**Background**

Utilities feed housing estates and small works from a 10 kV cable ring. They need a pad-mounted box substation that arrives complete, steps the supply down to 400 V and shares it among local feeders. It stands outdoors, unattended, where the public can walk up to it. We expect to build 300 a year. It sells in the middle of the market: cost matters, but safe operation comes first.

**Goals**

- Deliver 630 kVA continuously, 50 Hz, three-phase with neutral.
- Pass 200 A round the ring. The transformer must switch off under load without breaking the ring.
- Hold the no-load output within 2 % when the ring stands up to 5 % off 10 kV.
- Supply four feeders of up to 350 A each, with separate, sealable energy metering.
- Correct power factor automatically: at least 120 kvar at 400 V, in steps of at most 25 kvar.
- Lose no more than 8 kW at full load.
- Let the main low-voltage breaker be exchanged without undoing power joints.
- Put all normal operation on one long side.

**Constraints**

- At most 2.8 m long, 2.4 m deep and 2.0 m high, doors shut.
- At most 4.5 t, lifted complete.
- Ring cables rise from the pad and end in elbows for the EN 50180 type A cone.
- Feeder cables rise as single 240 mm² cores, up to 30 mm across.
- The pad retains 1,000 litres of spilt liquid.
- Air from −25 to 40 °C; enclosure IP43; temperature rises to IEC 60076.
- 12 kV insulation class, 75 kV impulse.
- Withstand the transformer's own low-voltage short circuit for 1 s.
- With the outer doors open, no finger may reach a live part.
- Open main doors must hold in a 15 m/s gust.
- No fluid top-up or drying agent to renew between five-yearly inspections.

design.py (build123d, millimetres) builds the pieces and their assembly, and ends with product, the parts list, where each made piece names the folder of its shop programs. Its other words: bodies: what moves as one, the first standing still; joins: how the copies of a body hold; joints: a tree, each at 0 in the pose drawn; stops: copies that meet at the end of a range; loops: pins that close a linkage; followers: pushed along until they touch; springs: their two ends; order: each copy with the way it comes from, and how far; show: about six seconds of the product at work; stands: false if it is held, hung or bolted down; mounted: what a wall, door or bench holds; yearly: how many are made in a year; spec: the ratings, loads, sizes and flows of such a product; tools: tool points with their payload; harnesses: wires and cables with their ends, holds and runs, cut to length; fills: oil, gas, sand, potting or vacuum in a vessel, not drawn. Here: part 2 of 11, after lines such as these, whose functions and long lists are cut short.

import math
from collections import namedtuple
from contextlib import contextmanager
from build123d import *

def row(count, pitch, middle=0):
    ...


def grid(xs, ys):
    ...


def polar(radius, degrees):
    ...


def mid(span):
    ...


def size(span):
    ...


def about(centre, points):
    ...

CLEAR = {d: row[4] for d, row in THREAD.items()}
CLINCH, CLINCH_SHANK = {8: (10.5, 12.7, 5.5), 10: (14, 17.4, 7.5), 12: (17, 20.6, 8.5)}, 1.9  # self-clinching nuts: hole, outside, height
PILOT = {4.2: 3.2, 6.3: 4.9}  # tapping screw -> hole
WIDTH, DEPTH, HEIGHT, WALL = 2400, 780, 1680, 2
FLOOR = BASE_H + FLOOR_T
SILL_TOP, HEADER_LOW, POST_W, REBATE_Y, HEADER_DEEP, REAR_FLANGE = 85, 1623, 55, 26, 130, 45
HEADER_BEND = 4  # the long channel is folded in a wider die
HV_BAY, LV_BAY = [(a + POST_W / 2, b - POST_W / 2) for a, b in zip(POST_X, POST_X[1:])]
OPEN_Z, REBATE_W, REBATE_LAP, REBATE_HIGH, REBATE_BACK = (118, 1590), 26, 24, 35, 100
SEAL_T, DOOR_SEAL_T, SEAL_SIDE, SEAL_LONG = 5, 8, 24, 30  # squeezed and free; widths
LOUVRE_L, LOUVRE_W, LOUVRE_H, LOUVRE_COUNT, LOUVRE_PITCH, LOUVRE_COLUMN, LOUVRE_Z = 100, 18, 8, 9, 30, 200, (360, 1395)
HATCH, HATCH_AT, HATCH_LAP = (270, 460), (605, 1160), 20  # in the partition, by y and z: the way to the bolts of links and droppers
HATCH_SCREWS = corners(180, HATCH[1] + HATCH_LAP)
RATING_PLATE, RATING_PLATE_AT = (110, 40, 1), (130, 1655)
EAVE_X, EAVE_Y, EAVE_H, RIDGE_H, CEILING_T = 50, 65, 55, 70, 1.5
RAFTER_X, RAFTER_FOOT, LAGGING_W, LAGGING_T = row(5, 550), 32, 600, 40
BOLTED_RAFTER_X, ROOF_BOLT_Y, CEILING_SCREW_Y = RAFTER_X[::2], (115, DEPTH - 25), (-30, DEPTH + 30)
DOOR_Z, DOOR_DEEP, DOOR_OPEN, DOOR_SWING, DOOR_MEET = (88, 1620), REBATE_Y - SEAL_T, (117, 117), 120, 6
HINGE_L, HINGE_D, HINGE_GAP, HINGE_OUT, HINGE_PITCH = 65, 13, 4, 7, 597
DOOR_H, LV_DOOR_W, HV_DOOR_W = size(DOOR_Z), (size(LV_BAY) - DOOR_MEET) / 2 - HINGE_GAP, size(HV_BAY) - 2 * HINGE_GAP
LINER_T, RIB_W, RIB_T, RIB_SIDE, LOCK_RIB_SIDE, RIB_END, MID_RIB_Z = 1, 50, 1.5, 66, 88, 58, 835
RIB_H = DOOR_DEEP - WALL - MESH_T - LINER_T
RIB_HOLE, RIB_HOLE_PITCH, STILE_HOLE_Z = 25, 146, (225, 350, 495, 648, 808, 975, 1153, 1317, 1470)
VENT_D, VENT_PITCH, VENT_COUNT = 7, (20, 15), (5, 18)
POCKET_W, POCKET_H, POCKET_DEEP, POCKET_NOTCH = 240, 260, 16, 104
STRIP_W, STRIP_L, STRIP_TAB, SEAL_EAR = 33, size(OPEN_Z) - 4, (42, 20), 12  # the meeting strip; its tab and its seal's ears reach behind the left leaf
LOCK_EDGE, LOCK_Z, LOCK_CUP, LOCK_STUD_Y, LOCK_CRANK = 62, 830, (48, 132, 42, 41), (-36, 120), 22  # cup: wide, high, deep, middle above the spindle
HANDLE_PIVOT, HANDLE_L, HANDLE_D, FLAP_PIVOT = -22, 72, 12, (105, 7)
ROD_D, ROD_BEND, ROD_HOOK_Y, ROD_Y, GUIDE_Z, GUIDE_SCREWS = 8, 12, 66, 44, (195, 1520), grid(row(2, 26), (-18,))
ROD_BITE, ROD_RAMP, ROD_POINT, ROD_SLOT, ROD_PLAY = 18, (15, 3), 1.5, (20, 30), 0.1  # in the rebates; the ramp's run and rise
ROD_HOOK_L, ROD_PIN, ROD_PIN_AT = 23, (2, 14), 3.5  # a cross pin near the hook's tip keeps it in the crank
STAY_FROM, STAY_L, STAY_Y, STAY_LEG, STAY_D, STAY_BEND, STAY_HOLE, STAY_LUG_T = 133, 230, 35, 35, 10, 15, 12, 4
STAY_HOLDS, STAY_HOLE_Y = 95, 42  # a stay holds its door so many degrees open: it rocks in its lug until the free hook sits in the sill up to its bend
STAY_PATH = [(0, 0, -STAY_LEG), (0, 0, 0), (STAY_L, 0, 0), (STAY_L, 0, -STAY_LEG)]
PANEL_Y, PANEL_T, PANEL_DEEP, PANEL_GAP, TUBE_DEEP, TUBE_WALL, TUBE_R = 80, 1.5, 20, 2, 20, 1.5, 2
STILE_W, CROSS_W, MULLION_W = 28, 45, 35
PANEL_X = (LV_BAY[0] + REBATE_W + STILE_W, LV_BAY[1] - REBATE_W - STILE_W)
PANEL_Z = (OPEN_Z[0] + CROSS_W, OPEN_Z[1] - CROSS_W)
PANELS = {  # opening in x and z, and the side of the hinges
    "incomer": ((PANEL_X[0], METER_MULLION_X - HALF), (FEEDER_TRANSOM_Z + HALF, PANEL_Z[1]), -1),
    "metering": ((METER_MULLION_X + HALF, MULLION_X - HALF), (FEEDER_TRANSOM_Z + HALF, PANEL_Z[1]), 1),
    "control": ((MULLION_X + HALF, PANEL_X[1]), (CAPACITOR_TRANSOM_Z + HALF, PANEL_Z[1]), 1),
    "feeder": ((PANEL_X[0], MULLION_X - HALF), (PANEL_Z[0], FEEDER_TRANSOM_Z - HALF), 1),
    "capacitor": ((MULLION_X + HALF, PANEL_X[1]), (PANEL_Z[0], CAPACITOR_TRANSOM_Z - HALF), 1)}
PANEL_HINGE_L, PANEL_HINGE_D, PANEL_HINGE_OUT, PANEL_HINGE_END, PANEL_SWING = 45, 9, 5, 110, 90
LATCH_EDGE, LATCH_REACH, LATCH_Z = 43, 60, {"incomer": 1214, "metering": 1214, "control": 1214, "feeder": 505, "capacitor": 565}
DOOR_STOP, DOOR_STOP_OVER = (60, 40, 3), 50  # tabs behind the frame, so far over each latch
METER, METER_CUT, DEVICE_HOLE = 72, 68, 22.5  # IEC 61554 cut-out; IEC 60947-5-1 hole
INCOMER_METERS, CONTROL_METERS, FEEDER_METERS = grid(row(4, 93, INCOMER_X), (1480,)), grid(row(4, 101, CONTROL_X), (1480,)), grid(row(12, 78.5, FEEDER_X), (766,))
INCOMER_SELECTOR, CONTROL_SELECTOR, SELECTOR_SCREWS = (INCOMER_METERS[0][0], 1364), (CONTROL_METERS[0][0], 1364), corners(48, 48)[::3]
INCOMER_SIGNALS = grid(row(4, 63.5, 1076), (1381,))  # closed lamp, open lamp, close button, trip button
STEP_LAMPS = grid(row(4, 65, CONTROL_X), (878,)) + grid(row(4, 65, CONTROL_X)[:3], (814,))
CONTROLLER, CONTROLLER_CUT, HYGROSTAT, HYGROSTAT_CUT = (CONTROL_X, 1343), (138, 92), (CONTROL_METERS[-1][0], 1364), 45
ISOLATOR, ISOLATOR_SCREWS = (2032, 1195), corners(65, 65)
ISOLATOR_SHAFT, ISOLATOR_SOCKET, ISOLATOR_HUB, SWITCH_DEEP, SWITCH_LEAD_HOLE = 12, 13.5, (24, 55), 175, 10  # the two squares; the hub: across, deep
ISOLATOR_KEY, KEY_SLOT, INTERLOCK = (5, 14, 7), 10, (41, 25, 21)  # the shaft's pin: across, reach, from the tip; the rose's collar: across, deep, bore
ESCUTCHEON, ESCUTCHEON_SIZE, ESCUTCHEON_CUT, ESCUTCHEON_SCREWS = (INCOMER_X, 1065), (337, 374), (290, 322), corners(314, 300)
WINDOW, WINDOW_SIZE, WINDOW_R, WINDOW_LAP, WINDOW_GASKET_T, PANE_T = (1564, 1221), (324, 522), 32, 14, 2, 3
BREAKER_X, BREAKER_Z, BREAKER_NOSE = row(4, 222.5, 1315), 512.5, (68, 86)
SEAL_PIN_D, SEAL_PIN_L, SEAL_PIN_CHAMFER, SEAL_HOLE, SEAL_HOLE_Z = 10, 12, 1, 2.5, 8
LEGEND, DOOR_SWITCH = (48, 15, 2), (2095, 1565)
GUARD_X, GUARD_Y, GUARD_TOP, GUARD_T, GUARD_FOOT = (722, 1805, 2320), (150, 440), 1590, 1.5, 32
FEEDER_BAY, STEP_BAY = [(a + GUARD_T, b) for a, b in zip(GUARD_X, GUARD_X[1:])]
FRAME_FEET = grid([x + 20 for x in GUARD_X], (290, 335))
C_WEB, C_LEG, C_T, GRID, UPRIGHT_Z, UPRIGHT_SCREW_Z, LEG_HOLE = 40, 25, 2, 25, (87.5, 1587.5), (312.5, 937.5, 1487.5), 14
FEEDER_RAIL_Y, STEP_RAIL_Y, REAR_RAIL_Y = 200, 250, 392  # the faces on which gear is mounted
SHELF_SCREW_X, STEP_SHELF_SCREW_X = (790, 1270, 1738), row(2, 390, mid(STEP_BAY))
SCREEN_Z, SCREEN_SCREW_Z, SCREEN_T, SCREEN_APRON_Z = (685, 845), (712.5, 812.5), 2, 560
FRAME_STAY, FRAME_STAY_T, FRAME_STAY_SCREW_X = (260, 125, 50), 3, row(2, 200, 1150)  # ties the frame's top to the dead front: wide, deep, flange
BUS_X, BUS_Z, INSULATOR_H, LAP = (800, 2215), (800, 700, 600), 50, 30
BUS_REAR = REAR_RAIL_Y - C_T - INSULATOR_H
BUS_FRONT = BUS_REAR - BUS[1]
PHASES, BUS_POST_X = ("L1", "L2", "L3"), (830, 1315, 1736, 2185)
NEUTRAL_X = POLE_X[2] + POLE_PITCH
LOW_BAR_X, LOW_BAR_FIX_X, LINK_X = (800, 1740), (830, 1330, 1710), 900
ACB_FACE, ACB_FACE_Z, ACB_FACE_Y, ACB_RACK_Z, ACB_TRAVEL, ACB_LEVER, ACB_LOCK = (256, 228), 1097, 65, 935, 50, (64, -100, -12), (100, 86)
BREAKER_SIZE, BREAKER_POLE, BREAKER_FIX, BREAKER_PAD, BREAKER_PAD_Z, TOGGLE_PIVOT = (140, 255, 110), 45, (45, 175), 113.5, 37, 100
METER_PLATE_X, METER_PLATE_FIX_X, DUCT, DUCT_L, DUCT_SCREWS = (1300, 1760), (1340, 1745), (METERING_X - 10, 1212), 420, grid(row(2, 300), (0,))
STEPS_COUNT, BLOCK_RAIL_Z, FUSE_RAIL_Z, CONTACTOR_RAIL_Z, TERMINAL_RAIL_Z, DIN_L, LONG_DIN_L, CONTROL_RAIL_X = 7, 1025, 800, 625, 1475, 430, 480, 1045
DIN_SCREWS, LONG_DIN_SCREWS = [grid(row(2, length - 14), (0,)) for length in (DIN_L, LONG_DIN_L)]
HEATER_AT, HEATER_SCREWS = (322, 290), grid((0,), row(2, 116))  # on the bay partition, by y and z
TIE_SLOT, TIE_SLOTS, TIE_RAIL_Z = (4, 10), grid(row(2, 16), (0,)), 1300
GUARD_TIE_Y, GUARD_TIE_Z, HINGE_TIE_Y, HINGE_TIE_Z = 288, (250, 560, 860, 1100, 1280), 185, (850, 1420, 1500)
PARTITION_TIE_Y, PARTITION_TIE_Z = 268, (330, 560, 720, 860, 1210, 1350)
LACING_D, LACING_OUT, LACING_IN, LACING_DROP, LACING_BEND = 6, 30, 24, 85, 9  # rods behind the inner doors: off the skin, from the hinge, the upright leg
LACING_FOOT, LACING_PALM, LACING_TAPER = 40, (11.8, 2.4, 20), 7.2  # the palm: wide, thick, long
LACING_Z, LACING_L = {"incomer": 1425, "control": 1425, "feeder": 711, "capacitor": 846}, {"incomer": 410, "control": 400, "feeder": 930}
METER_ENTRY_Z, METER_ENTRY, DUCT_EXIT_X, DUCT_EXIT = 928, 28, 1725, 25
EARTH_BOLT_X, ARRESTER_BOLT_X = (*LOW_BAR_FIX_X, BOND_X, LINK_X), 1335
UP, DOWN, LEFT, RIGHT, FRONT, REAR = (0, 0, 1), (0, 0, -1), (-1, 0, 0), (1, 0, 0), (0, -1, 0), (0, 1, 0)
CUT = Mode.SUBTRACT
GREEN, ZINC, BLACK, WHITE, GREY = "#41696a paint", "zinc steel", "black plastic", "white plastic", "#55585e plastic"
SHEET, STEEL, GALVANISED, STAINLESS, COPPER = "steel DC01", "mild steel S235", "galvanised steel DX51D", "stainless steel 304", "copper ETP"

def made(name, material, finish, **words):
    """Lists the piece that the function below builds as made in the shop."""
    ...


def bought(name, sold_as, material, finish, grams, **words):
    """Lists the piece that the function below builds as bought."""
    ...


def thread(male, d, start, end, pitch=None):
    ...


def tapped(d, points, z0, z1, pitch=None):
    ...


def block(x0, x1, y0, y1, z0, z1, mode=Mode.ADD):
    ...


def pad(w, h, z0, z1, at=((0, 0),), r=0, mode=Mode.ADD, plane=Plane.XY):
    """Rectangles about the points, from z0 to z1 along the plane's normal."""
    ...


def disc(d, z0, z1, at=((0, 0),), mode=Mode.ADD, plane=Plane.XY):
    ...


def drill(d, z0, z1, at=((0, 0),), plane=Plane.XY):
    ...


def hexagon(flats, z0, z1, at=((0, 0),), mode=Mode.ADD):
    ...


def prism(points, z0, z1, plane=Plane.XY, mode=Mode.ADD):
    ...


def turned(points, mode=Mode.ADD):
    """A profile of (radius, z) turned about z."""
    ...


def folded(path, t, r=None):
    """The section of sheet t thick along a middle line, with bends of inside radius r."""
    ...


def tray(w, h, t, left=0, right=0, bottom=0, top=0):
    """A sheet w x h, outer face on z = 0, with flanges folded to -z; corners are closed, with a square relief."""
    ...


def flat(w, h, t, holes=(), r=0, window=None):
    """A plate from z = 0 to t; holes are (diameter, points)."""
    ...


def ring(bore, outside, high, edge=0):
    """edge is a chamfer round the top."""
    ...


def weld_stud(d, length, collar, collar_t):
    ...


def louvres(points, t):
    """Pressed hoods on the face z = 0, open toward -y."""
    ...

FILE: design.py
@made("Link hatch", GALVANISED, ZINC)
def make_link_hatch():
    """Comes off from the locked HV room alone, where the transformer is switched off."""
    return flat(*[side + 2 * HATCH_LAP for side in HATCH], WALL, [(7, HATCH_SCREWS)], 5)


def open_grommet(hole, bore, panel=WALL, tail=2):
    r = hole / 2
    with BuildPart() as grommet:
        turned([(bore / 2, 2), (bore / 2, -panel - tail), (r - 0.5, -panel - tail), (r + 1, -panel), (r, -panel), (r, 0), (r + 3, 0), (r + 2, 2)])
    return grommet.part


@bought("Wire grommet", "open rubber grommet for a 28 mm hole, 2 mm panel, bore 22", "rubber EPDM", "black rubber", 4)
def make_wire_grommet():
    return open_grommet(METER_ENTRY, 22)


@bought("Earth grommet", "sealing grommet for a 28 mm hole, 2 mm panel, grips cable 18 to 20", "rubber EPDM", "black rubber", 5)
def make_earth_grommet():
    return open_grommet(METER_ENTRY, 18)


@bought("Switch grommet", "sleeve grommet for a 10 mm hole, 1.5 mm panel, bore 7.5", "rubber EPDM", "black rubber", 1)
def make_switch_grommet():
    return open_grommet(SWITCH_LEAD_HOLE, 7.5, TUBE_WALL, 15)


@made("Sill", SHEET, GREEN)
def make_sill():
    with BuildPart() as sill:
        tray(WIDTH - 2 * WALL, SILL_TOP, WALL, top=REBATE_Y)
    return sill.part


@made("Header", SHEET, GREEN)
def make_header():
    high = HEIGHT - HEADER_LOW
    with BuildPart() as header:
        edge = (high - WALL) / 2
        prism(folded([(-edge, -REBATE_Y), (-edge, -WALL / 2), (edge, -WALL / 2), (edge, -HEADER_DEEP)], WALL, HEADER_BEND), WALL - WIDTH / 2, WIDTH / 2 - WALL, Plane.YZ)
        drill(CLEAR[10], -high / 2, WALL - high / 2, grid(BOLTED_RAFTER_X, (-ROOF_BOLT_Y[0],)), Plane.XZ)
    return header.part


@made("Rating plate", STAINLESS, "stainless steel")
def make_rating_plate():
    return flat(*RATING_PLATE, r=2)


@made("Door post", SHEET, GREEN)
def make_door_post():
    with BuildPart() as post:
        tray(POST_W, HEADER_LOW - SILL_TOP, WALL, left=REBATE_Y, right=REBATE_Y)
    return post.part


def rebate(length, wide, slots=(), holes=()):
    """The angle behind a door's edge. Its return has slots for the lock rods, which bear on their front edges, and holes for the stays."""
    with BuildPart() as angle:
        tray(length, wide, WALL, top=REBATE_BACK - REBATE_Y)
        if slots:
            pad(*ROD_SLOT, -wide / 2, WALL - wide / 2, grid(slots, (REBATE_Y - ROD_Y + (ROD_D - ROD_SLOT[1]) / 2 + ROD_PLAY,)), 3, CUT, Plane.XZ)
        if holes:
            drill(STAY_HOLE, -wide / 2, WALL - wide / 2, grid(holes, (REBATE_Y - STAY_HOLE_Y,)), Plane.XZ)
    return angle.part


LV_LOCK_X, HV_LOCK_X = DOOR_MEET / 2 + LOCK_EDGE, HV_DOOR_W / 2 - LOCK_EDGE  # from the middle of each bay
STAY_PIVOT = Vector(HINGE_GAP / 2 + STAY_FROM, HINGE_OUT + STAY_Y).rotate(Axis.Z, -STAY_HOLDS) + Vector(HINGE_GAP / 2, -HINGE_OUT)
STAY_DROP = DOOR_Z[0] + RIB_END - OPEN_Z[0]
STAY_HOLE_IN = STAY_PIVOT.X + math.sqrt(STAY_L ** 2 - STAY_DROP ** 2 - (STAY_HOLE_Y - STAY_PIVOT.Y) ** 2)  # from the bay's side


@made("LV sill rebate", SHEET, GREEN)
def make_lv_sill_rebate():
    return rebate(size(LV_BAY) + 2 * REBATE_LAP, REBATE_HIGH, [LV_LOCK_X], row(2, size(LV_BAY) - 2 * STAY_HOLE_IN))


@made("LV head rebate", SHEET, GREEN)
def make_lv_head_rebate():
    return rebate(size(LV_BAY) + 2 * REBATE_LAP, REBATE_HIGH, [-LV_LOCK_X])


@made("HV rebate", SHEET, GREEN)
def make_hv_rebate():
    return rebate(size(HV_BAY) + 2 * REBATE_LAP, REBATE_HIGH, row(2, 2 * HV_LOCK_X))


@made("Jamb rebate", SHEET, GREEN)
def make_jamb_rebate():
    return rebate(size(OPEN_Z), REBATE_W + REBATE_LAP)


SPONGE, JAMB_SEAL_L = "#4a464e rubber", HEADER_LOW - SILL_TOP - 2 * SEAL_LONG
SEAL_FOAM = "foam"  # soft EPDM sponge, ASTM D1056 2A0: 14 kPa at most at a squeeze of 25%


@made("LV door seal", SEAL_FOAM, SPONGE)
def make_lv_door_seal():
    return flat(size(LV_BAY) - 1, SEAL_LONG, DOOR_SEAL_T)


@made("HV door seal", SEAL_FOAM, SPONGE)
def make_hv_door_seal():
    return flat(size(HV_BAY) - 1, SEAL_LONG, DOOR_SEAL_T)


@made("Jamb seal", SEAL_FOAM, SPONGE)
def make_jamb_seal():
    return flat(JAMB_SEAL_L, SEAL_SIDE, DOOR_SEAL_T)


# ---- Roof: its origin lies in the middle of the cabinet's top

ROOF_W, ROOF_D = WIDTH + 2 * EAVE_X, DEPTH + 2 * EAVE_Y
RIDGE_GAP = 0.1  # the two slopes are butt welded along the ridge and ground flush
ROOF_SLOPE = [((WALL - ROOF_D) / 2, 0), ((WALL - ROOF_D) / 2, EAVE_H - WALL / 2), (0, RIDGE_H - WALL / 2)]
ROOF_INSIDE = folded([*ROOF_SLOPE, *[(-y, z) for y, z in ROOF_SLOPE[1::-1]]], WALL)[:5]
ROOF_BOLTS, CEILING_SCREWS = [grid(BOLTED_RAFTER_X, [y - DEPTH / 2 for y in ys]) for ys in (ROOF_BOLT_Y, CEILING_SCREW_Y)]


@made("Roof skin", SHEET, GREEN)
def make_roof_skin():
    with BuildPart() as skin:
        prism(folded([*ROOF_SLOPE[:2], (-RIDGE_GAP / 2, RIDGE_H - WALL / 2)], WALL), -ROOF_W / 2, ROOF_W / 2, Plane.YZ)
    return skin.part


@made("Gable", SHEET, GREEN)
def make_gable():
    with BuildPart() as gable:
        prism(ROOF_INSIDE, -WALL / 2, WALL / 2, Plane.YZ)
    return gable.part


@made("Rafter", SHEET, GREEN)
def make_rafter():
    web = -RAFTER_FOOT / 2 - WALL
    with BuildPart() as rafter:
        prism(folded([(web + RAFTER_FOOT, CEILING_T + WALL / 2), (web, CEILING_T + WALL / 2), (web, RIDGE_H)], WALL), -ROOF_D / 2 + 6, ROOF_D / 2 - 6, Plane.XZ)
        prism(ROOF_INSIDE, -RAFTER_FOOT, RAFTER_FOOT, Plane.YZ, Mode.INTERSECT)
        drill(CLEAR[8], 0, 5, [(0, y - DEPTH / 2) for y in ROOF_BOLT_Y])
        drill(PILOT[4.2], 0, 5, [(0, y - DEPTH / 2) for y in CEILING_SCREW_Y])
    return rafter.part


@bought("Weld nut M8", "hexagon weld nut DIN 929 M8", STEEL, "bare steel", 5.5, threads=tapped(8, [(0, 0)], 0, 6.5))
def make_weld_nut_m8():
    with BuildPart() as nut:
        hexagon(14, 0, 6.5)
        drill(8, 0, 6.5)
    return nut.part


@made("Roof lagging", "foam", "#d9c98a foam")
def make_roof_lagging():
    return flat(RAFTER_X[1] - RAFTER_X[0] - 50, LAGGING_W, LAGGING_T)


@made("Ceiling", SHEET, GREEN)
def make_ceiling():
    with BuildPart() as ceiling:
        pad(ROOF_W - 2 * WALL - 2, ROOF_D - 2 * WALL - 2, 0, CEILING_T, r=3)
        drill(CLEAR[10], 0, CEILING_T, ROOF_BOLTS)
        drill(5, 0, CEILING_T, CEILING_SCREWS)
        vents = [x for a, b in zip(RAFTER_X, RAFTER_X[1:]) for x in row(4, 110, mid((a, b)))]
        pad(90, 3, 0, CEILING_T, grid(vents, row(2, DEPTH + EAVE_Y)), mode=CUT)  # the roof space is aired under the eaves, and shut off from the rooms
    return ceiling.part


# ---- Outer doors: side is -1 where the hinges are on the left, 1 on the right

def vent_columns(w):
    return row(3 if w > 700 else 2, LOUVRE_COLUMN)


def outer_door(w, lock_x=None):
    with BuildPart() as door:
        tray(w, DOOR_H, WALL, *[DOOR_DEEP] * 4)
        louvres(grid(vent_columns(w), row(LOUVRE_COUNT, LOUVRE_PITCH, LOUVRE_Z[0] - mid(DOOR_Z))), WALL)
        if lock_x:
            z = LOCK_Z - mid(DOOR_Z)
            pad(LOCK_CUP[0] + 1, LOCK_CUP[1] + 1, -WALL, 0, [(lock_x, z + LOCK_CUP[3])], 3, CUT)
            drill(CLEAR[6], -WALL, 0, [(lock_x, z + y) for y in LOCK_STUD_Y])
    return door.part


@made("Left door", SHEET, GREEN)
def make_left_door():
    return outer_door(LV_DOOR_W)


@made("Right door", SHEET, GREEN)
def make_right_door():
    return outer_door(LV_DOOR_W, LOCK_EDGE - LV_DOOR_W / 2)


@made("HV door", SHEET, GREEN)
def make_hv_door():
    return outer_door(HV_DOOR_W, HV_LOCK_X)


def door_liner(w, margin):
    across, up = VENT_COUNT
    holes = [(x, z) for column in vent_columns(w) for k, z in enumerate(row(up, VENT_PITCH[1], LOUVRE_Z[0] - mid(DOOR_Z))) for x in row(across - k % 2, VENT_PITCH[0], column)]
    return flat(w - 2 * margin, DOOR_H - 2 * RIB_END, LINER_T, [(VENT_D, holes)])


@made("Left door liner", SHEET, GREEN)
def make_left_door_liner():
    return door_liner(LV_DOOR_W, RIB_SIDE)


@made("Right door liner", SHEET, GREEN)
def make_right_door_liner():
    return door_liner(LV_DOOR_W, LOCK_RIB_SIDE)


@made("HV door liner", SHEET, GREEN)
def make_hv_door_liner():
    return door_liner(HV_DOOR_W, LOCK_RIB_SIDE)


def door_stile(guides):
    with BuildPart() as stile:
        tray(RIB_W, DOOR_H - 2 * RIB_END, RIB_T, left=RIB_H, right=RIB_H)
        drill(RIB_HOLE, -RIB_T, 0, [(0, z - mid(DOOR_Z)) for z in STILE_HOLE_Z])
        if guides:
            drill(PILOT[4.2], -RIB_T, 0, [(x, z - mid(DOOR_Z) + y) for z in GUIDE_Z for x, y in GUIDE_SCREWS])
    return stile.part


@made("Door stile", SHEET, GREEN)
def make_door_stile():
    return door_stile(False)


@made("Lock stile", SHEET, GREEN)
def make_lock_stile():
    return door_stile(True)


def door_rail(w, margin, holes):
    with BuildPart() as rail:
        tray(w - 2 * margin - 2 * RIB_W, RIB_W, RIB_T, top=RIB_H, bottom=RIB_H)
        drill(RIB_HOLE, -RIB_T, 0, grid(row(holes, RIB_HOLE_PITCH), (0,)))
    return rail.part


@made("Left door rail", SHEET, GREEN)
def make_left_door_rail():
    return door_rail(LV_DOOR_W, RIB_SIDE, 4)


@made("Right door rail", SHEET, GREEN)
def make_right_door_rail():
    return door_rail(LV_DOOR_W, LOCK_RIB_SIDE, 4)


@made("HV door rail", SHEET, GREEN)
def make_hv_door_rail():
    return door_rail(HV_DOOR_W, LOCK_RIB_SIDE, 2)


@made("Meeting strip", SHEET, GREEN)
def make_meeting_strip():
    """Lies level with the rebates, and carries the seal on which the right leaf shuts."""
    x, top, (long, high) = STRIP_W / 2, STRIP_L / 2, STRIP_TAB
    with BuildPart() as strip:
        tray(STRIP_W, STRIP_L, WALL, right=REBATE_Y - WALL)
        block(x - 2 * WALL, x, top - high - WALL, top, -REBATE_Y, 0, CUT)
        block(x - 2 * WALL, x + long, top - high, top, -WALL, 0)
    return strip.part


@made("Meeting seal", SEAL_FOAM, SPONGE)
def make_meeting_seal():
    """Butts on the head and sill seals; its ears close the corners behind the left leaf's edge"""
    x, end, low, high = STRIP_W / 2, JAMB_SEAL_L / 2, -STRIP_L / 2, STRIP_L / 2 - STRIP_TAB[1] - WALL
    edge, ear = x - 2 * WALL, x + SEAL_EAR
    with BuildPart() as seal:
        prism([(-x, -end), (ear, -end), (ear, low), (edge, low), (edge, high), (ear, high), (ear, end), (-x, end)], -DOOR_SEAL_T, 0)
    return seal.part


@made("Document pocket", SHEET, GREEN)
def make_document_pocket():
    x = POCKET_W / 2
    with BuildPart() as pocket:
        prism(folded([(-x - 14, 0.5), (-x, 0.5), (-x, POCKET_DEEP), (x, POCKET_DEEP), (x, 0.5), (x + 14, 0.5)], 1), -POCKET_H, 0, Plane.XZ)
        drill(POCKET_NOTCH, 2, POCKET_DEEP + 1, [(0, POCKET_H), (0, -14)])
    return pocket.part


@bought("Wiring diagram", "A4 sheets in a sleeve", "card", "white paper", 60, prop=True)
def make_wiring_diagram():
    return flat(220, 305, 2)


@made("Stay lug", STEEL, GREEN)
def make_stay_lug():
    with BuildPart() as lug:
        prism([(-12, WALL - STAY_Y), (12, WALL - STAY_Y), (12, 13, 8), (-12, 13, 8)], -STAY_LUG_T, 0)
        drill(STAY_HOLE, -STAY_LUG_T, 0)
    return lug.part


def bent_rod(points, d=ROD_D, bend=ROD_BEND):
    with BuildPart() as rod:
        with BuildLine() as path:
            FilletPolyline(*points, radius=bend)
        with BuildSketch(Plane(points[0], z_dir=Vector(points[1]) - Vector(points[0]))):
            Circle(d / 2)
        sweep(path=path.line)
    return rod.part


@made("Door stay", STAINLESS, "stainless steel")
def make_door_stay():
    return bent_rod(STAY_PATH, STAY_D, STAY_BEND)


def lock_rod_path(way):
    """Hooked into the crank, and set toward the door on its way to the guide."""
    start, set_in = LOCK_Z + way * LOCK_CRANK, ROD_HOOK_Y - ROD_Y
    tip = OPEN_Z[way > 0] + way * ROD_BITE - start
    return [(0, 0, ROD_HOOK_L), (0, 0, 0), (0, way * 60, 0), (0, GUIDE_Z[way > 0] - way * 60 - start, set_in), (0, tip - way * ROD_RAMP[0], set_in), (0, tip, set_in - ROD_RAMP[1])]


def lock_rod(way):
    """Its tip is bent into a ramp, which draws the door onto the seal."""
    with BuildPart() as rod:
        add(bent_rod(lock_rod_path(way)))
        chamfer(rod.faces().filter_by(GeomType.PLANE).edges(), ROD_POINT)
        drill(ROD_PIN[0], -ROD_D, ROD_D, [(0, ROD_HOOK_L - ROD_PIN_AT)], Plane.YZ)
    return rod.part


@made("Upper lock rod", STAINLESS, "stainless steel")
def make_upper_lock_rod():
    return lock_rod(1)


@made("Lower lock rod", STAINLESS, "stainless steel")
def make_lower_lock_rod():
    return lock_rod(-1)


@bought("Rod pin", "spring pin ISO 8752 2 x 14, stainless", STAINLESS, "stainless steel", 0.3)
def make_rod_pin():
    with BuildPart() as pin:
        disc(ROD_PIN[0], *row(2, ROD_PIN[1]))
    return pin.part


def rod_guide(side):
    """Screwed on the lock stile; its eye stands out to the rod, and bears on it from behind."""
    eye = side * (LOCK_RIB_SIDE + RIB_W / 2 - LOCK_EDGE), ROD_Y - DOOR_DEEP
    with BuildPart() as guide:
        prism(folded([(-30, WALL / 2), (0, WALL / 2), (0, eye[1] + 11)], WALL), -side * 22, eye[0] + side * 11, Plane.YZ)
        prism([(-side * 23, 12), (eye[0] - side * 30, 12), (eye[0] - side * 10, eye[1] + 12), (-side * 23, eye[1] + 12)], -WALL, WALL, Plane.XZ, CUT)
        drill(ROD_D + 1, -WALL, WALL, [(eye[0], eye[1] - 0.5 + ROD_PLAY)], Plane.XZ)
        drill(5, 0, WALL, GUIDE_SCREWS)
    return guide.part


@made("LV rod guide", SHEET, GREEN)
def make_lv_rod_guide():
    return rod_guide(1)


@made("HV rod guide", SHEET, GREEN)
def make_hv_rod_guide():
    return rod_guide(-1)


def hinge_half(upper, length, d, leaf, t, swing):
    """Half of a flag hinge about z, its leaf toward +y. A dog on each knuckle ends the swing."""
    dog, half = 0.3 * d, 90 - swing / 2
    z0, z1 = (dog, length / 2) if upper else (-length / 2, 0)
    with BuildPart() as hinge:
        disc(d, 0, dog)
        prism([(0, 0), *[polar(d, (90 if upper else 270) + a) for a in (-half, 0, half)]], 0, dog, mode=Mode.INTERSECT)
        disc(d, z0, z1)
        block(-t / 2, t / 2, 0, leaf, z0, z1)
        if upper:
            drill(d / 2 + 0.1, 0, z1 - 2)
        else:
            disc(d / 2, 0, length / 2 - 3)
    return hinge.part


DOOR_HINGE = "leaf of a weld-on lift-off hinge 13 x 65 with 120 degree stop, 45 kg a pair"


@bought("Door hinge pin half", "male " + DOOR_HINGE, STEEL, GREEN, 62)
def make_door_hinge_pin_half():
    return hinge_half(False, HINGE_L, HINGE_D, HINGE_OUT + DOOR_DEEP - 2, HINGE_GAP, DOOR_SWING)


@bought("Door hinge socket half", "female " + DOOR_HINGE, STEEL, GREEN, 42)
def make_door_hinge_socket_half():
    return hinge_half(True, HINGE_L, HINGE_D, HINGE_OUT + DOOR_DEEP - 2, HINGE_GAP, DOOR_SWING)


ROD_LOCK = "recessed stainless rod lock with folding handle and padlock flap"


@bought("Lock case", ROD_LOCK, STAINLESS, "stainless steel", 420, threads=[thread(True, 6, (0, y, 0), (0, y, -12)) for y in LOCK_STUD_Y])
def make_lock_case():
    w, h, deep, up = LOCK_CUP
    with BuildPart() as case:
        pad(w + 12, h + 42, 0, 2.5, [(0, up)], 6)
        pad(w, h, -deep, 0, [(0, up)], 4)
        pad(w - 4, h - 4, 2 - deep, 2.5, [(0, up)], 2, CUT)
        disc(22, -deep - 6, -deep)
        drill(12.1, -deep - 6, 2 - deep)
        disc(6, -12, 0, grid((0,), LOCK_STUD_Y))
        pad(4, 10, 2.5, 12, grid(row(2, w + 6), FLAP_PIVOT[:1]))
        disc(4, -w / 2 - 2, w / 2 + 2, [FLAP_PIVOT], plane=Plane.YZ)
        pad(w, 3, 2.5, FLAP_PIVOT[1] - 1, [(0, -25)])
        pad(3, 14, 2.5, 22, [(0, -37)])  # padlock eye
        drill(8, -2, 2, [(-37, 14)], Plane.YZ)
    return case.part


@bought("Lock spindle", ROD_LOCK, STAINLESS, "stainless steel", 60, threads=[thread(True, 6, (0, 0, -LOCK_CUP[2] - 9), (0, 0, -LOCK_CUP[2] - 16))])
def make_lock_spindle():
    floor = 2 - LOCK_CUP[2]
    with BuildPart() as spindle:
        disc(26, floor, HANDLE_PIVOT + 8)
        block(-6.1, 6.1, -HANDLE_D / 2, 14, HANDLE_PIVOT - HANDLE_D / 2, 0, CUT)
        disc(5, -8, 8, [(0, HANDLE_PIVOT)], plane=Plane.YZ)
        disc(12, floor - 8, floor)
        pad(8, 8, floor - 11, floor - 8)
        disc(6, floor - 18, floor - 11)
    return spindle.part


@bought("Lock crank", ROD_LOCK, STAINLESS, "stainless steel", 25)
def make_lock_crank():
    z = -LOCK_CUP[2] - 6
    with BuildPart() as crank:
        pad(20, 2 * LOCK_CRANK + 20, z - 3, z, r=9)
        pad(8, 8, z - 3, z, mode=CUT)
        drill(ROD_D + 0.2, z - 3, z, grid((0,), row(2, 2 * LOCK_CRANK)))
    return crank.part


@bought("Lock handle", ROD_LOCK, STAINLESS, "stainless steel", 70)
def make_lock_handle():
    with BuildPart() as handle:
        disc(HANDLE_D, 0, HANDLE_L)
        with Locations((0, 0, 0), (0, 0, HANDLE_L)):
            Sphere(HANDLE_D / 2)
        drill(5.1, -8, 8, plane=Plane.YZ)
    return handle.part


@bought("Lock flap", ROD_LOCK, STAINLESS, "stainless steel", 110)
def make_lock_flap():
    x = LOCK_CUP[0] / 2 + 0.8
    with BuildPart() as flap:
        block(-x, x, -FLAP_PIVOT[0] - 27, 0, -1, 1)
        disc(8, -x, x, plane=Plane.YZ)
        drill(4.1, -x, x, plane=Plane.YZ)
    return flap.part


@bought("Earth stud", "earthing weld stud M6 x 16 with contact flange 16, steel 4.8, copper plated", STEEL, "copper plated steel", 5, threads=[thread(True, 6, (0, 0, 2), (0, 0, 16))])
def make_earth_stud():
    return weld_stud(6, 16, 16, 1)


@bought("Floor stud", "projection weld screw M8 x 20, DIN 34817", STEEL, "bare steel", 11, threads=[thread(True, 8, (0, 0, -4), (0, 0, -20))])
def make_floor_stud():
    return weld_stud(8, -20, 18, 2.5)


# ---- The dead front

def frame_tube(length, wide, pilots=()):
    with BuildPart() as tube:
        pad(wide, TUBE_DEEP, -length / 2, length / 2, [(0, -TUBE_DEEP / 2)], TUBE_R, plane=Plane.YZ)
        pad(wide - 2 * TUBE_WALL, TUBE_DEEP - 2 * TUBE_WALL, -length / 2, length / 2, [(0, -TUBE_DEEP / 2)], TUBE_R - TUBE_WALL, CUT, Plane.YZ)
        if pilots:
            drill(PILOT[4.2], -TUBE_WALL, 0, pilots)
            drill(SWITCH_LEAD_HOLE, -TUBE_DEEP, 0, [[mid(pair) for pair in zip(*pilots)]])  # for the door switch's sleeved leads
    return tube.part


@made("Front frame foot", STEEL, GREEN)
def make_front_frame_foot():
    return frame_tube(size(PANEL_X), CROSS_W)


@made("Front frame head", STEEL, GREEN)
def make_front_frame_head():
    return frame_tube(size(PANEL_X), CROSS_W, grid(row(2, 20, DOOR_SWITCH[0] - mid(PANEL_X)), (DOOR_SWITCH[1] - PANEL_Z[1] - CROSS_W / 2,)))


@made("Front frame stile", STEEL, GREEN)
def make_front_frame_stile():
    return frame_tube(size(OPEN_Z), STILE_W)


@made("Mullion", STEEL, GREEN)
def make_mullion():
    return frame_tube(size(PANEL_Z), MULLION_W)


@made("Short mullion", STEEL, GREEN)
def make_short_mullion():
    return frame_tube(size(PANELS["incomer"][1]), MULLION_W)


@made("Feeder transom", STEEL, GREEN)
def make_feeder_transom():
    return frame_tube(size(PANELS["feeder"][0]), MULLION_W)


@made("Capacitor transom", STEEL, GREEN)
def make_capacitor_transom():
    return frame_tube(size(PANELS["capacitor"][0]), MULLION_W)


@made("Door stop", STEEL, GREEN)
def make_door_stop():
    return flat(*DOOR_STOP, r=4)


def latch_point(panel):
    xs, zs, side = PANELS[panel]
    return mid(xs) - side * (size(xs) / 2 - PANEL_GAP - LATCH_EDGE), LATCH_Z[panel]


def inner_door(panel, windows=(), holes=()):
    """windows are (size, corner radius, points) and holes (diameter, points), by x and z in the product."""
    xs, zs, _ = PANELS[panel]
    origin = -mid(xs), -mid(zs)
    with BuildPart() as door:
        tray(size(xs) - 2 * PANEL_GAP, size(zs) - 2 * PANEL_GAP, PANEL_T, *[PANEL_DEEP] * 4)
        for (w, h), r, points in windows:
            pad(w, h, -PANEL_T, 0, about(origin, points), r, CUT)
        for d, points in [*holes, (DEVICE_HOLE, [latch_point(panel)])]:
            drill(d, -PANEL_T, 0, about(origin, points))
    return door.part


@made("Incomer door", SHEET, GREEN)
def make_incomer_door():
    return inner_door("incomer", [((METER_CUT, METER_CUT), 0, INCOMER_METERS), (ESCUTCHEON_CUT, 3, [ESCUTCHEON])],
                      [(DEVICE_HOLE, INCOMER_SIGNALS), (12, [INCOMER_SELECTOR]), (5, about(INCOMER_SELECTOR, SELECTOR_SCREWS) + about(ESCUTCHEON, ESCUTCHEON_SCREWS))])


@made("Metering door", SHEET, GREEN)
def make_metering_door():
    return inner_door("metering", [(WINDOW_SIZE, WINDOW_R, [WINDOW])])


@made("Control door", SHEET, GREEN)
def make_control_door():
    return inner_door("control", [((METER_CUT, METER_CUT), 0, CONTROL_METERS), (CONTROLLER_CUT, 0, [CONTROLLER]), ((HYGROSTAT_CUT, HYGROSTAT_CUT), 0, [HYGROSTAT])],
                      [(12, [CONTROL_SELECTOR]), (42, [ISOLATOR]), (5, about(CONTROL_SELECTOR, SELECTOR_SCREWS) + about(ISOLATOR, ISOLATOR_SCREWS))])


@made("Feeder door", SHEET, GREEN)
def make_feeder_door():
    return inner_door("feeder", [((METER_CUT, METER_CUT), 0, FEEDER_METERS), ((BREAKER_NOSE[0] + 3, BREAKER_NOSE[1] + 3), 1, grid(BREAKER_X, (BREAKER_Z,)))])


@made("Capacitor door", SHEET, GREEN)
def make_capacitor_door():
    return inner_door("capacitor", holes=[(DEVICE_HOLE, STEP_LAMPS)])


def lacing_path(panel):
    """From a foot on the door's back at the hinge side: out, up, along under the instruments, and in to the other foot."""
    reach, lying = PANELS[panel][2] * LACING_L[panel], LACING_D / 2
    return [(0, -LACING_DROP - LACING_FOOT, lying), (0, -LACING_DROP, lying), (0, -LACING_DROP, LACING_OUT), (0, 0, LACING_OUT),
            (reach, 0, LACING_OUT), (reach, 0, lying), (reach, -LACING_FOOT, lying)]


def lacing_rod(panel):
    """Both feet are pressed into palms that lie flat on the door."""
    (first, *knees, last), (wide, thick, long) = lacing_path(panel), LACING_PALM
    necks = [Vector(tip) + Vector(REAR) * (long + LACING_TAPER) for tip in (first, last)]
    with BuildPart() as rod:
        add(bent_rod([necks[0], *knees, necks[1]], LACING_D, LACING_BEND))
        for (x, y, z), neck in zip((first, last), necks):
            with BuildSketch(Plane.XZ.offset(-y - long)) as palm:
                with Locations((x, thick / 2)):
                    Rectangle(wide, thick)
            with BuildSketch(Plane.XZ.offset(-neck.Y)) as full:
                with Locations((x, z)):
                    Circle(LACING_D / 2)
            loft([palm.sketch, full.sketch], ruled=True)
            extrude(palm.sketch, amount=long)
    return rod.part


@made("Incomer lacing rod", STEEL, GREEN)
def make_incomer_lacing_rod():
    return lacing_rod("incomer")


@made("Feeder lacing rod", STEEL, GREEN)
def make_feeder_lacing_rod():
    return lacing_rod("feeder")


@made("Lacing rod", STEEL, GREEN)
def make_lacing_rod():
    return lacing_rod("control")


@made("Window gasket", "rubber EPDM", "black rubber")
def make_window_gasket():
    w, h = WINDOW_SIZE
    with BuildPart() as gasket:
        pad(w + 2 * WINDOW_LAP, h + 2 * WINDOW_LAP, 0, WINDOW_GASKET_T, r=WINDOW_R + WINDOW_LAP)
        pad(w - 10, h - 10, 0, WINDOW_GASKET_T, r=WINDOW_R - 5, mode=CUT)
    return gasket.part


@made("Window pane", "acrylic", "clear")
def make_window_pane():
    return flat(WINDOW_SIZE[0] + 2 * WINDOW_LAP, WINDOW_SIZE[1] + 2 * WINDOW_LAP, PANE_T, r=WINDOW_R + WINDOW_LAP)


@made("Legend plate", "acrylic", WHITE)
def make_legend_plate():
    return flat(*LEGEND, r=1.5)


@made("Sealing pin", STAINLESS, "stainless steel")
def make_sealing_pin():
    with BuildPart() as pin:
        disc(SEAL_PIN_D, 0, SEAL_PIN_L)
        chamfer(pin.edges().group_by(Axis.Z)[-1], SEAL_PIN_CHAMFER)
        drill(SEAL_HOLE, -SEAL_PIN_D, SEAL_PIN_D, [(0, SEAL_HOLE_Z)], Plane.YZ)  # for the utility's sealing wire
    return pin.part


PANEL_HINGE = "leaf of a weld-on lift-off hinge 9 x 45 with 90 degree stop, 18 kg a pair"


@bought("Panel hinge pin half", "male " + PANEL_HINGE, STEEL, GREEN, 14)
def make_panel_hinge_pin_half():
    return hinge_half(False, PANEL_HINGE_L, PANEL_HINGE_D, PANEL_HINGE_OUT + PANEL_DEEP - 1, PANEL_GAP, PANEL_SWING)


@bought("Panel hinge socket half", "female " + PANEL_HINGE, STEEL, GREEN, 10)
def make_panel_hinge_socket_half():
    return hinge_half(True, PANEL_HINGE_L, PANEL_HINGE_D, PANEL_HINGE_OUT + PANEL_DEEP - 1, PANEL_GAP, PANEL_SWING)


LATCH = "L-handle quarter-turn latch with key, 22 mm"


@bought("Latch housing", LATCH, "zinc", "chrome", 45, threads=[thread(True, 22, (0, 0, 0), (0, 0, -TUBE_DEEP), 1.5)])
def make_latch_housing():
    with BuildPart() as housing:
        turned([(6.05, -TUBE_DEEP), (11, -TUBE_DEEP), (11, 0), (15, 0), (15, 4), (11, 12), (6.05, 12)])
    return housing.part


@bought("Latch nut", LATCH, STEEL, ZINC, 10, threads=tapped(22, [(0, 0)], 0, 5, 1.5))
def make_latch_nut():
    with BuildPart() as nut:
        hexagon(27, 0, 5)
        drill(22, 0, 5)
    return nut.part


@bought("Latch handle", LATCH, "zinc", "chrome", 110, threads=[thread(True, 6, (0, 0, -TUBE_DEEP - 3), (0, 0, -TUBE_DEEP - 10))])
def make_latch_handle():
    with BuildPart() as handle:
        turned([(0, -TUBE_DEEP), (6, -TUBE_DEEP), (6, 12), (10.5, 12), (10.5, 38, 3), (0, 38)])
        prism([(-8, 0), (-6, -76, 5), (6, -76, 5), (8, 0)], 27, 35)
        pad(8, 8, -TUBE_DEEP - 3, -TUBE_DEEP)
        disc(6, -TUBE_DEEP - 10, -TUBE_DEEP - 3)
        pad(2, 8, 32, 38, mode=CUT)  # keyway
    return handle.part

@bought("Latch cam", LATCH, STEEL, ZINC, 30)
def make_latch_cam():
    with BuildPart() as cam:
        pad(LATCH_REACH + 11, 20, -TUBE_DEEP - 3, -TUBE_DEEP, [((LATCH_REACH - 11) / 2, 0)], 6)
        pad(8, 8, -TUBE_DEEP - 3, -TUBE_DEEP, mode=CUT)
    return cam.part


def clamps(points, z):
    """The mouths of screw terminals in the face at z."""
    pad(4, 4, z - 6, z + 6, points, mode=CUT)


def instrument_case(w, h, cut, deep, proud, t=PANEL_T):
    """Bezel and body of an instrument whose two sprung clips catch behind the door."""
    pad(w, h, 0, proud, r=2)
    pad(cut[0] - 1, cut[1] - 1, -deep, 0)
    x = cut[0] / 2
    for turn in (0, 180):
        prism([(x - 1, -t), (x - 1, -t - 3), (x - 0.5, -t - 3), (x + 0.6, -t)], cut[1] / 2 - 12, cut[1] / 2 - 2, Plane.XZ.rotated((0, 0, turn)))


DIAL_METER, DIAL = "moving-iron panel meter 72 x 72, 5 A or 450 V", [(-33, -33), (12, -33), (33, -12), (33, 33), (-33, 33)]
METER_STUDS, METER_BACK = grid(row(2, 30), (0,)), -48


@bought("Meter case", DIAL_METER, "PC V0", BLACK, 150)
def make_meter_case():
    with BuildPart() as case:
        instrument_case(METER, METER, (METER_CUT, METER_CUT), 45, 8)
        prism(DIAL, 6, 8, mode=CUT)
        block(-26, 24, -23.4, -22.6, 7.2, 7.8)  # the pointer, at rest
        disc(8, METER_BACK, -45, METER_STUDS)
    return case.part


@bought("Meter dial", DIAL_METER, "aluminium", "white paint", 8)
def make_meter_dial():
    with BuildPart() as dial:
        prism(DIAL, 6, 7)
        with Locations((23, -23, 7)):
            with PolarLocations(48, 7, 90, 90, endpoint=True):
                Box(5, 0.8, 0.6, mode=CUT)
    return dial.part


SIGNAL_LAMP, PUSH_BUTTON = "signal lamp 22 mm, LED, 230 V AC, screw terminals", "industrial push button 22 mm, momentary, flush, 1 NO, 230 V"
BARREL_L, BARREL_CLAMPS = 50, grid(row(2, 10), (0,))
BARREL = [thread(True, 22, (0, 0, 0), (0, 0, -BARREL_L), 1.5)]


@bought("Red lamp", SIGNAL_LAMP, "PC", "#d8343c plastic", 18, threads=BARREL)
@bought("Green lamp", SIGNAL_LAMP, "PC", "#12a078 plastic", 18, threads=BARREL)
@bought("White lamp", SIGNAL_LAMP, "PC", WHITE, 18, threads=BARREL)
def make_lamp():
    with BuildPart() as lamp:
        turned([(0, -BARREL_L), (11, -BARREL_L), (11, 0), (14.5, 0), (14.5, 3), (13.5, 3), (13.5, 12, 3.6), (0, 12)])
        clamps(BARREL_CLAMPS, -BARREL_L)
    return lamp.part


@bought("Lamp nut", SIGNAL_LAMP, "PA6", BLACK, 2, threads=tapped(22, [(0, 0)], 0, 5, 1.5))
@bought("Button nut", PUSH_BUTTON, "PA6", BLACK, 2, threads=tapped(22, [(0, 0)], 0, 5, 1.5))
def make_ring_nut():
    return ring(22, 29, 5)


@bought("Button body", PUSH_BUTTON, "PA6", "chrome", 35, threads=BARREL)
def make_button_body():
    with BuildPart() as body:
        turned([(0, -BARREL_L), (11, -BARREL_L), (11, 0), (14.5, 0), (14, 11), (11.6, 11), (11.6, 2), (0, 2)])
        clamps(BARREL_CLAMPS, -BARREL_L)
    return body.part


@bought("Green button", PUSH_BUTTON, "PC", "#12a078 plastic", 3)
@bought("Red button", PUSH_BUTTON, "PC", "#d8343c plastic", 3)
def make_button():
    with BuildPart() as button:
        turned([(0, 6), (11.5, 6), (11.5, 13, 1), (0, 13)])
    return button.part


SELECTOR, SELECTOR_BACK, SELECTOR_CLAMPS = "rotary cam switch 2-pole 20 A, 4 positions, plate 64 x 64", -62, grid(row(7, 7), (14,))


@bought("Selector plate", SELECTOR, "PC", "#f0eab4 plastic", 20)
def make_selector_plate():
    with BuildPart() as plate:
        pad(64, 64, 0, 7, r=3)
        drill(8.2, 0, 7)
        drill(4.5, 0, 7, SELECTOR_SCREWS)
        drill(8.6, 3, 7, SELECTOR_SCREWS)
        with Locations((0, 0, 7)):
            with PolarLocations(26, 4):
                Box(4, 1, 0.8, mode=CUT)
    return plate.part


@bought("Selector body", SELECTOR, "PA6", BLACK, 160)
def make_selector_body():
    with BuildPart() as body:
        pad(58, 58, -PANEL_T - 22, -PANEL_T, r=4)
        pad(52, 52, SELECTOR_BACK, -PANEL_T - 22, r=3)
        clamps(SELECTOR_CLAMPS, SELECTOR_BACK)
        drill(8.2, -16, 0)
        drill(PILOT[4.2], -14, 0, SELECTOR_SCREWS)
    return body.part


@bought("Selector knob", SELECTOR, "PC", "#d8343c plastic", 12)
def make_selector_knob():
    with BuildPart() as knob:
        turned([(0, -16), (4, -16), (4, 7), (19, 7), (17, 14), (0, 14)])
        prism([(-18, -6, 2), (30, -3, 2), (30, 3, 2), (-18, 6, 2)], 12, 28)
    return knob.part


PF_CONTROLLER, CONTROLLER_DEEP, CONTROLLER_CLAMPS = "power factor controller, 7 steps, 400 V 5 W", 80, grid(row(12, 6), (25,))
HYGROSTAT_DEEP, HYGROSTAT_CLAMPS = 70, grid(row(3, 8), (10,))


@bought("Controller case", PF_CONTROLLER, "PC V0 with boards", "#9aa3b2 plastic", 600)
def make_controller_case():
    with BuildPart() as case:
        instrument_case(150, 104, CONTROLLER_CUT, CONTROLLER_DEEP, 9)
        clamps(CONTROLLER_CLAMPS, -CONTROLLER_DEEP)
        pad(100, 68, 7, 9, mode=CUT)
    return case.part


@bought("Controller display", PF_CONTROLLER, "PET", "#35a8dc plastic", 10)
def make_controller_display():
    with BuildPart() as display:
        pad(100, 68, 7, 8.5)
        pad(44, 16, 8, 8.5, [(-8, 13)], mode=CUT)
        disc(10, 8.5, 9.5, grid(row(4, 20), (-20,)))
    return display.part


@bought("Hygrostat", "humidity controller 48 x 48, 230 V 3 W", "PC V0 with boards", "#c4dbe4 plastic", 110)
def make_hygrostat():
    with BuildPart() as case:
        instrument_case(48, 48, (HYGROSTAT_CUT, HYGROSTAT_CUT), HYGROSTAT_DEEP, 8)
        clamps(HYGROSTAT_CLAMPS, -HYGROSTAT_DEEP)
        turned([(0, 8), (15, 8), (13, 16), (0, 16)])
    return case.part


FUSE_SWITCH = "fuse-switch 3-pole 400 A 690 V with 315 A gG links, keyed shaft and interlocking door handle"


@bought("Isolator rose", FUSE_SWITCH, "PA6-GF30 V0", "#45444a plastic", 120)
def make_isolator_rose():
    """The shaft's pin passes the collar's floor at OFF alone; in any other position it holds the door shut."""
    across, deep, bore = INTERLOCK
    with BuildPart() as rose:
        pad(94, 94, 0, 12, r=4)
        turned([(0, 12), (42, 12), (38, 22), (0, 22)])
        disc(across, -deep, 0)
        drill(30.2, -20.2, 22)
        drill(bore, -deep, 0)
        block(-KEY_SLOT / 2, KEY_SLOT / 2, 0, ISOLATOR_KEY[1] + 2, -deep, -PANEL_T, CUT)
        drill(PILOT[4.2], 0, 10, ISOLATOR_SCREWS)
    return rose.part


@bought("Isolator handle", FUSE_SWITCH, "PA6-GF30 V0", "#35353a plastic", 190)
def make_isolator_handle():
    with BuildPart() as handle:
        turned([(0, -20), (15, -20), (15, 22), (26, 22), (24, 32), (0, 32)])
        prism([(-46, 28), (36, 28), (50, 38), (128, 38, 3), (128, 54, 3), (-38, 54, 6)], -11, 11, Plane.XZ)
        pad(ISOLATOR_SOCKET, ISOLATOR_SOCKET, -20, 15, mode=CUT)  # takes the switch's shaft as the door shuts, with end play
        chamfer(handle.faces().sort_by(Axis.Z)[0].inner_wires()[0].edges(), 2)
        block(-KEY_SLOT / 2, KEY_SLOT / 2, 0, ISOLATOR_KEY[1] + 2, -20, -9, CUT)  # the pin enters only where handle and switch agree
    return handle.part


@bought("Breaker escutcheon", "door frame for a 1600 A frame air circuit breaker", "ABS V0", "#45444c plastic", 320)
def make_breaker_escutcheon():
    with BuildPart() as frame:
        pad(*ESCUTCHEON_SIZE, 0, 10, r=3)
        chamfer(frame.edges().group_by(Axis.Z)[-1], 2)
        pad(ACB_FACE[0] + 20, ACB_FACE[1] + 20, 0, 10, [(0, ACB_FACE_Z - ESCUTCHEON[1])], mode=CUT)
        pad(ACB_FACE[0], 42, 0, 10, [(0, ACB_RACK_Z - ESCUTCHEON[1])], mode=CUT)
        drill(PILOT[4.2], 0, 9, ESCUTCHEON_SCREWS)
    return frame.part


LEVER_SWITCH, LEVER_PIVOT = "door switch with sprung leaf lever and leads, 250 V 5 A", (0, 18)


@bought("Door switch", LEVER_SWITCH, "PA6", "stainless steel", 23)
def make_door_switch():
    with BuildPart() as switch:
        pad(32, 16, 0, 10, r=2)
        drill(4.5, 0, 10, grid(row(2, 20), (0,)))
        block(-2, 2, -4.4, -2, 10, LEVER_PIVOT[1] + 2)
        disc(2, 4, 8, [LEVER_PIVOT], plane=Plane.XZ)
    return switch.part


@bought("Door switch lever", LEVER_SWITCH, STAINLESS, "stainless steel", 2.3)
def make_door_switch_lever():
    with BuildPart() as lever:
        prism(folded([LEVER_PIVOT, (95, 64)], 1), 4.5, 8, Plane.XZ)
        disc(4, 4.5, 8, [LEVER_PIVOT], plane=Plane.XZ)
        drill(2.1, 4, 8, [LEVER_PIVOT], Plane.XZ)
    return lever.part


# ---- LV frame

def side_guard(windows, ties, pilots=()):
    """Its outer face looks to the left, so that its own x runs toward the front."""
    high, y0, z0 = GUARD_TOP - FLOOR, mid(GUARD_Y), mid((FLOOR, GUARD_TOP))
    with BuildPart() as guard:
        tray(size(GUARD_Y), high, GUARD_T, left=20, bottom=GUARD_FOOT)
        holes = grid((FEEDER_RAIL_Y, STEP_RAIL_Y, REAR_RAIL_Y), UPRIGHT_SCREW_Z) + [(REAR_RAIL_Y, z + GRID) for z in UPRIGHT_SCREW_Z]
        drill(7, -GUARD_T, 0, [(y0 - y + LEG_HOLE, z - z0) for y, z in holes])
        drill(CLEAR[10], high / 2 - GUARD_T, high / 2, [(y0 - y, GUARD_X[0] - x) for x, y in FRAME_FEET[:2]], Plane.XZ)
        for y, z, w, h in windows:
            pad(w, h, -GUARD_T, 0, [(y0 - y, z - z0)], 10, CUT)
        pad(*TIE_SLOT, -GUARD_T, 0, [slot for y, z in ties for slot in about((y0 - y, z - z0), TIE_SLOTS)], mode=CUT)
        if pilots:
            drill(PILOT[4.2], -GUARD_T, 0, [(y0 - y, z - z0) for y, z in pilots])
    return guard.part


@made("Side guard", GALVANISED, ZINC)
def make_side_guard():
    return side_guard([(337, z, 50, 270) for z in LOUVRE_Z], grid((GUARD_TIE_Y,), GUARD_TIE_Z) + grid((HINGE_TIE_Y,), HINGE_TIE_Z))


@made("Bay partition", GALVANISED, ZINC)
def make_bay_partition():
    return side_guard([(mid((BUS_FRONT, BUS_REAR)), BUS_Z[1], 64, 320)], grid((PARTITION_TIE_Y,), PARTITION_TIE_Z), about(HEATER_AT, HEATER_SCREWS))


@made("Upright", GALVANISED, ZINC)
def make_upright():
    with BuildPart() as upright:
        tray(C_WEB, size(UPRIGHT_Z), C_T, left=C_LEG, right=C_LEG)
        pad(7, 7, -C_T, 0, grid((0,), row(round(size(UPRIGHT_Z) / GRID), GRID)), mode=CUT)  # frame holes at 25
        drill(PILOT[6.3], -C_T, 0, [(0, z - mid(UPRIGHT_Z)) for z in SCREEN_SCREW_Z])
        drill(PILOT[6.3], -C_WEB / 2, C_WEB / 2, [(z - mid(UPRIGHT_Z), -LEG_HOLE) for z in UPRIGHT_SCREW_Z], Plane.YZ)
        for d, leg in ((CLEAR[5], -C_WEB / 2), (5, C_WEB / 2)):  # one leg is tapped M5 for the next bay's upright
            drill(d, 0, leg, [(z + GRID - mid(UPRIGHT_Z), -LEG_HOLE) for z in UPRIGHT_SCREW_Z], Plane.YZ)
    return upright.part


def rail(bay, holes, shelf=(), stay=()):
    """A C-section across a bay; holes are (diameter, x in the product). A shelf is screwed on its upper leg, a stay under its lower."""
    with BuildPart() as section:
        tray(size(bay) - 2, C_WEB, C_T, top=C_LEG, bottom=C_LEG)
        for d, xs in [(PILOT[6.3], row(2, size(bay) - C_WEB, mid(bay))), *holes]:
            drill(d, -C_T, 0, [(x - mid(bay), 0) for x in xs])
        for xs, face in ((shelf, -C_WEB / 2), (stay, C_WEB / 2 - C_T)):
            if xs:
                drill(PILOT[6.3], face, face + C_T, [(x - mid(bay), -LEG_HOLE) for x in xs], Plane.XZ)
    return section.part


@made("Breaker rail", GALVANISED, ZINC)
def make_breaker_rail():
    return rail(FEEDER_BAY, [(5, [v for x in BREAKER_X for v in row(2, BREAKER_FIX[0], x)])])  # tapped M5


@made("Shelf rail", GALVANISED, ZINC)
def make_shelf_rail():
    return rail(FEEDER_BAY, [(PILOT[6.3], BUS_POST_X[:3]), (CLEAR[10], [NEUTRAL_X])], SHELF_SCREW_X)


@made("Bar rail", GALVANISED, ZINC)
def make_bar_rail():
    return rail(FEEDER_BAY, [(CLEAR[10], LOW_BAR_FIX_X)])


@made("Earth rail", GALVANISED, ZINC)
def make_earth_rail():
    return rail(FEEDER_BAY, [(CLINCH[10][0], EARTH_BOLT_X), (CLEAR[10], BREAKER_X)])


@made("Tie rail", GALVANISED, ZINC)
def make_tie_rail():
    return rail(FEEDER_BAY, [(CLEAR[8], [ARRESTER_BOLT_X])])


@made("Top rail", GALVANISED, ZINC)
def make_top_rail():
    return rail(FEEDER_BAY, [(PILOT[6.3], METER_PLATE_FIX_X), (PILOT[4.2], [CONTROL_RAIL_X + x for x, _ in LONG_DIN_SCREWS])], stay=FRAME_STAY_SCREW_X)


FRAME_STAY_AT, FRAME_STAY_SCREWS = (mid(FRAME_STAY_SCREW_X), PANEL_Y + TUBE_DEEP + FRAME_STAY[1] / 2), grid(FRAME_STAY_SCREW_X, (FEEDER_RAIL_Y + LEG_HOLE,))
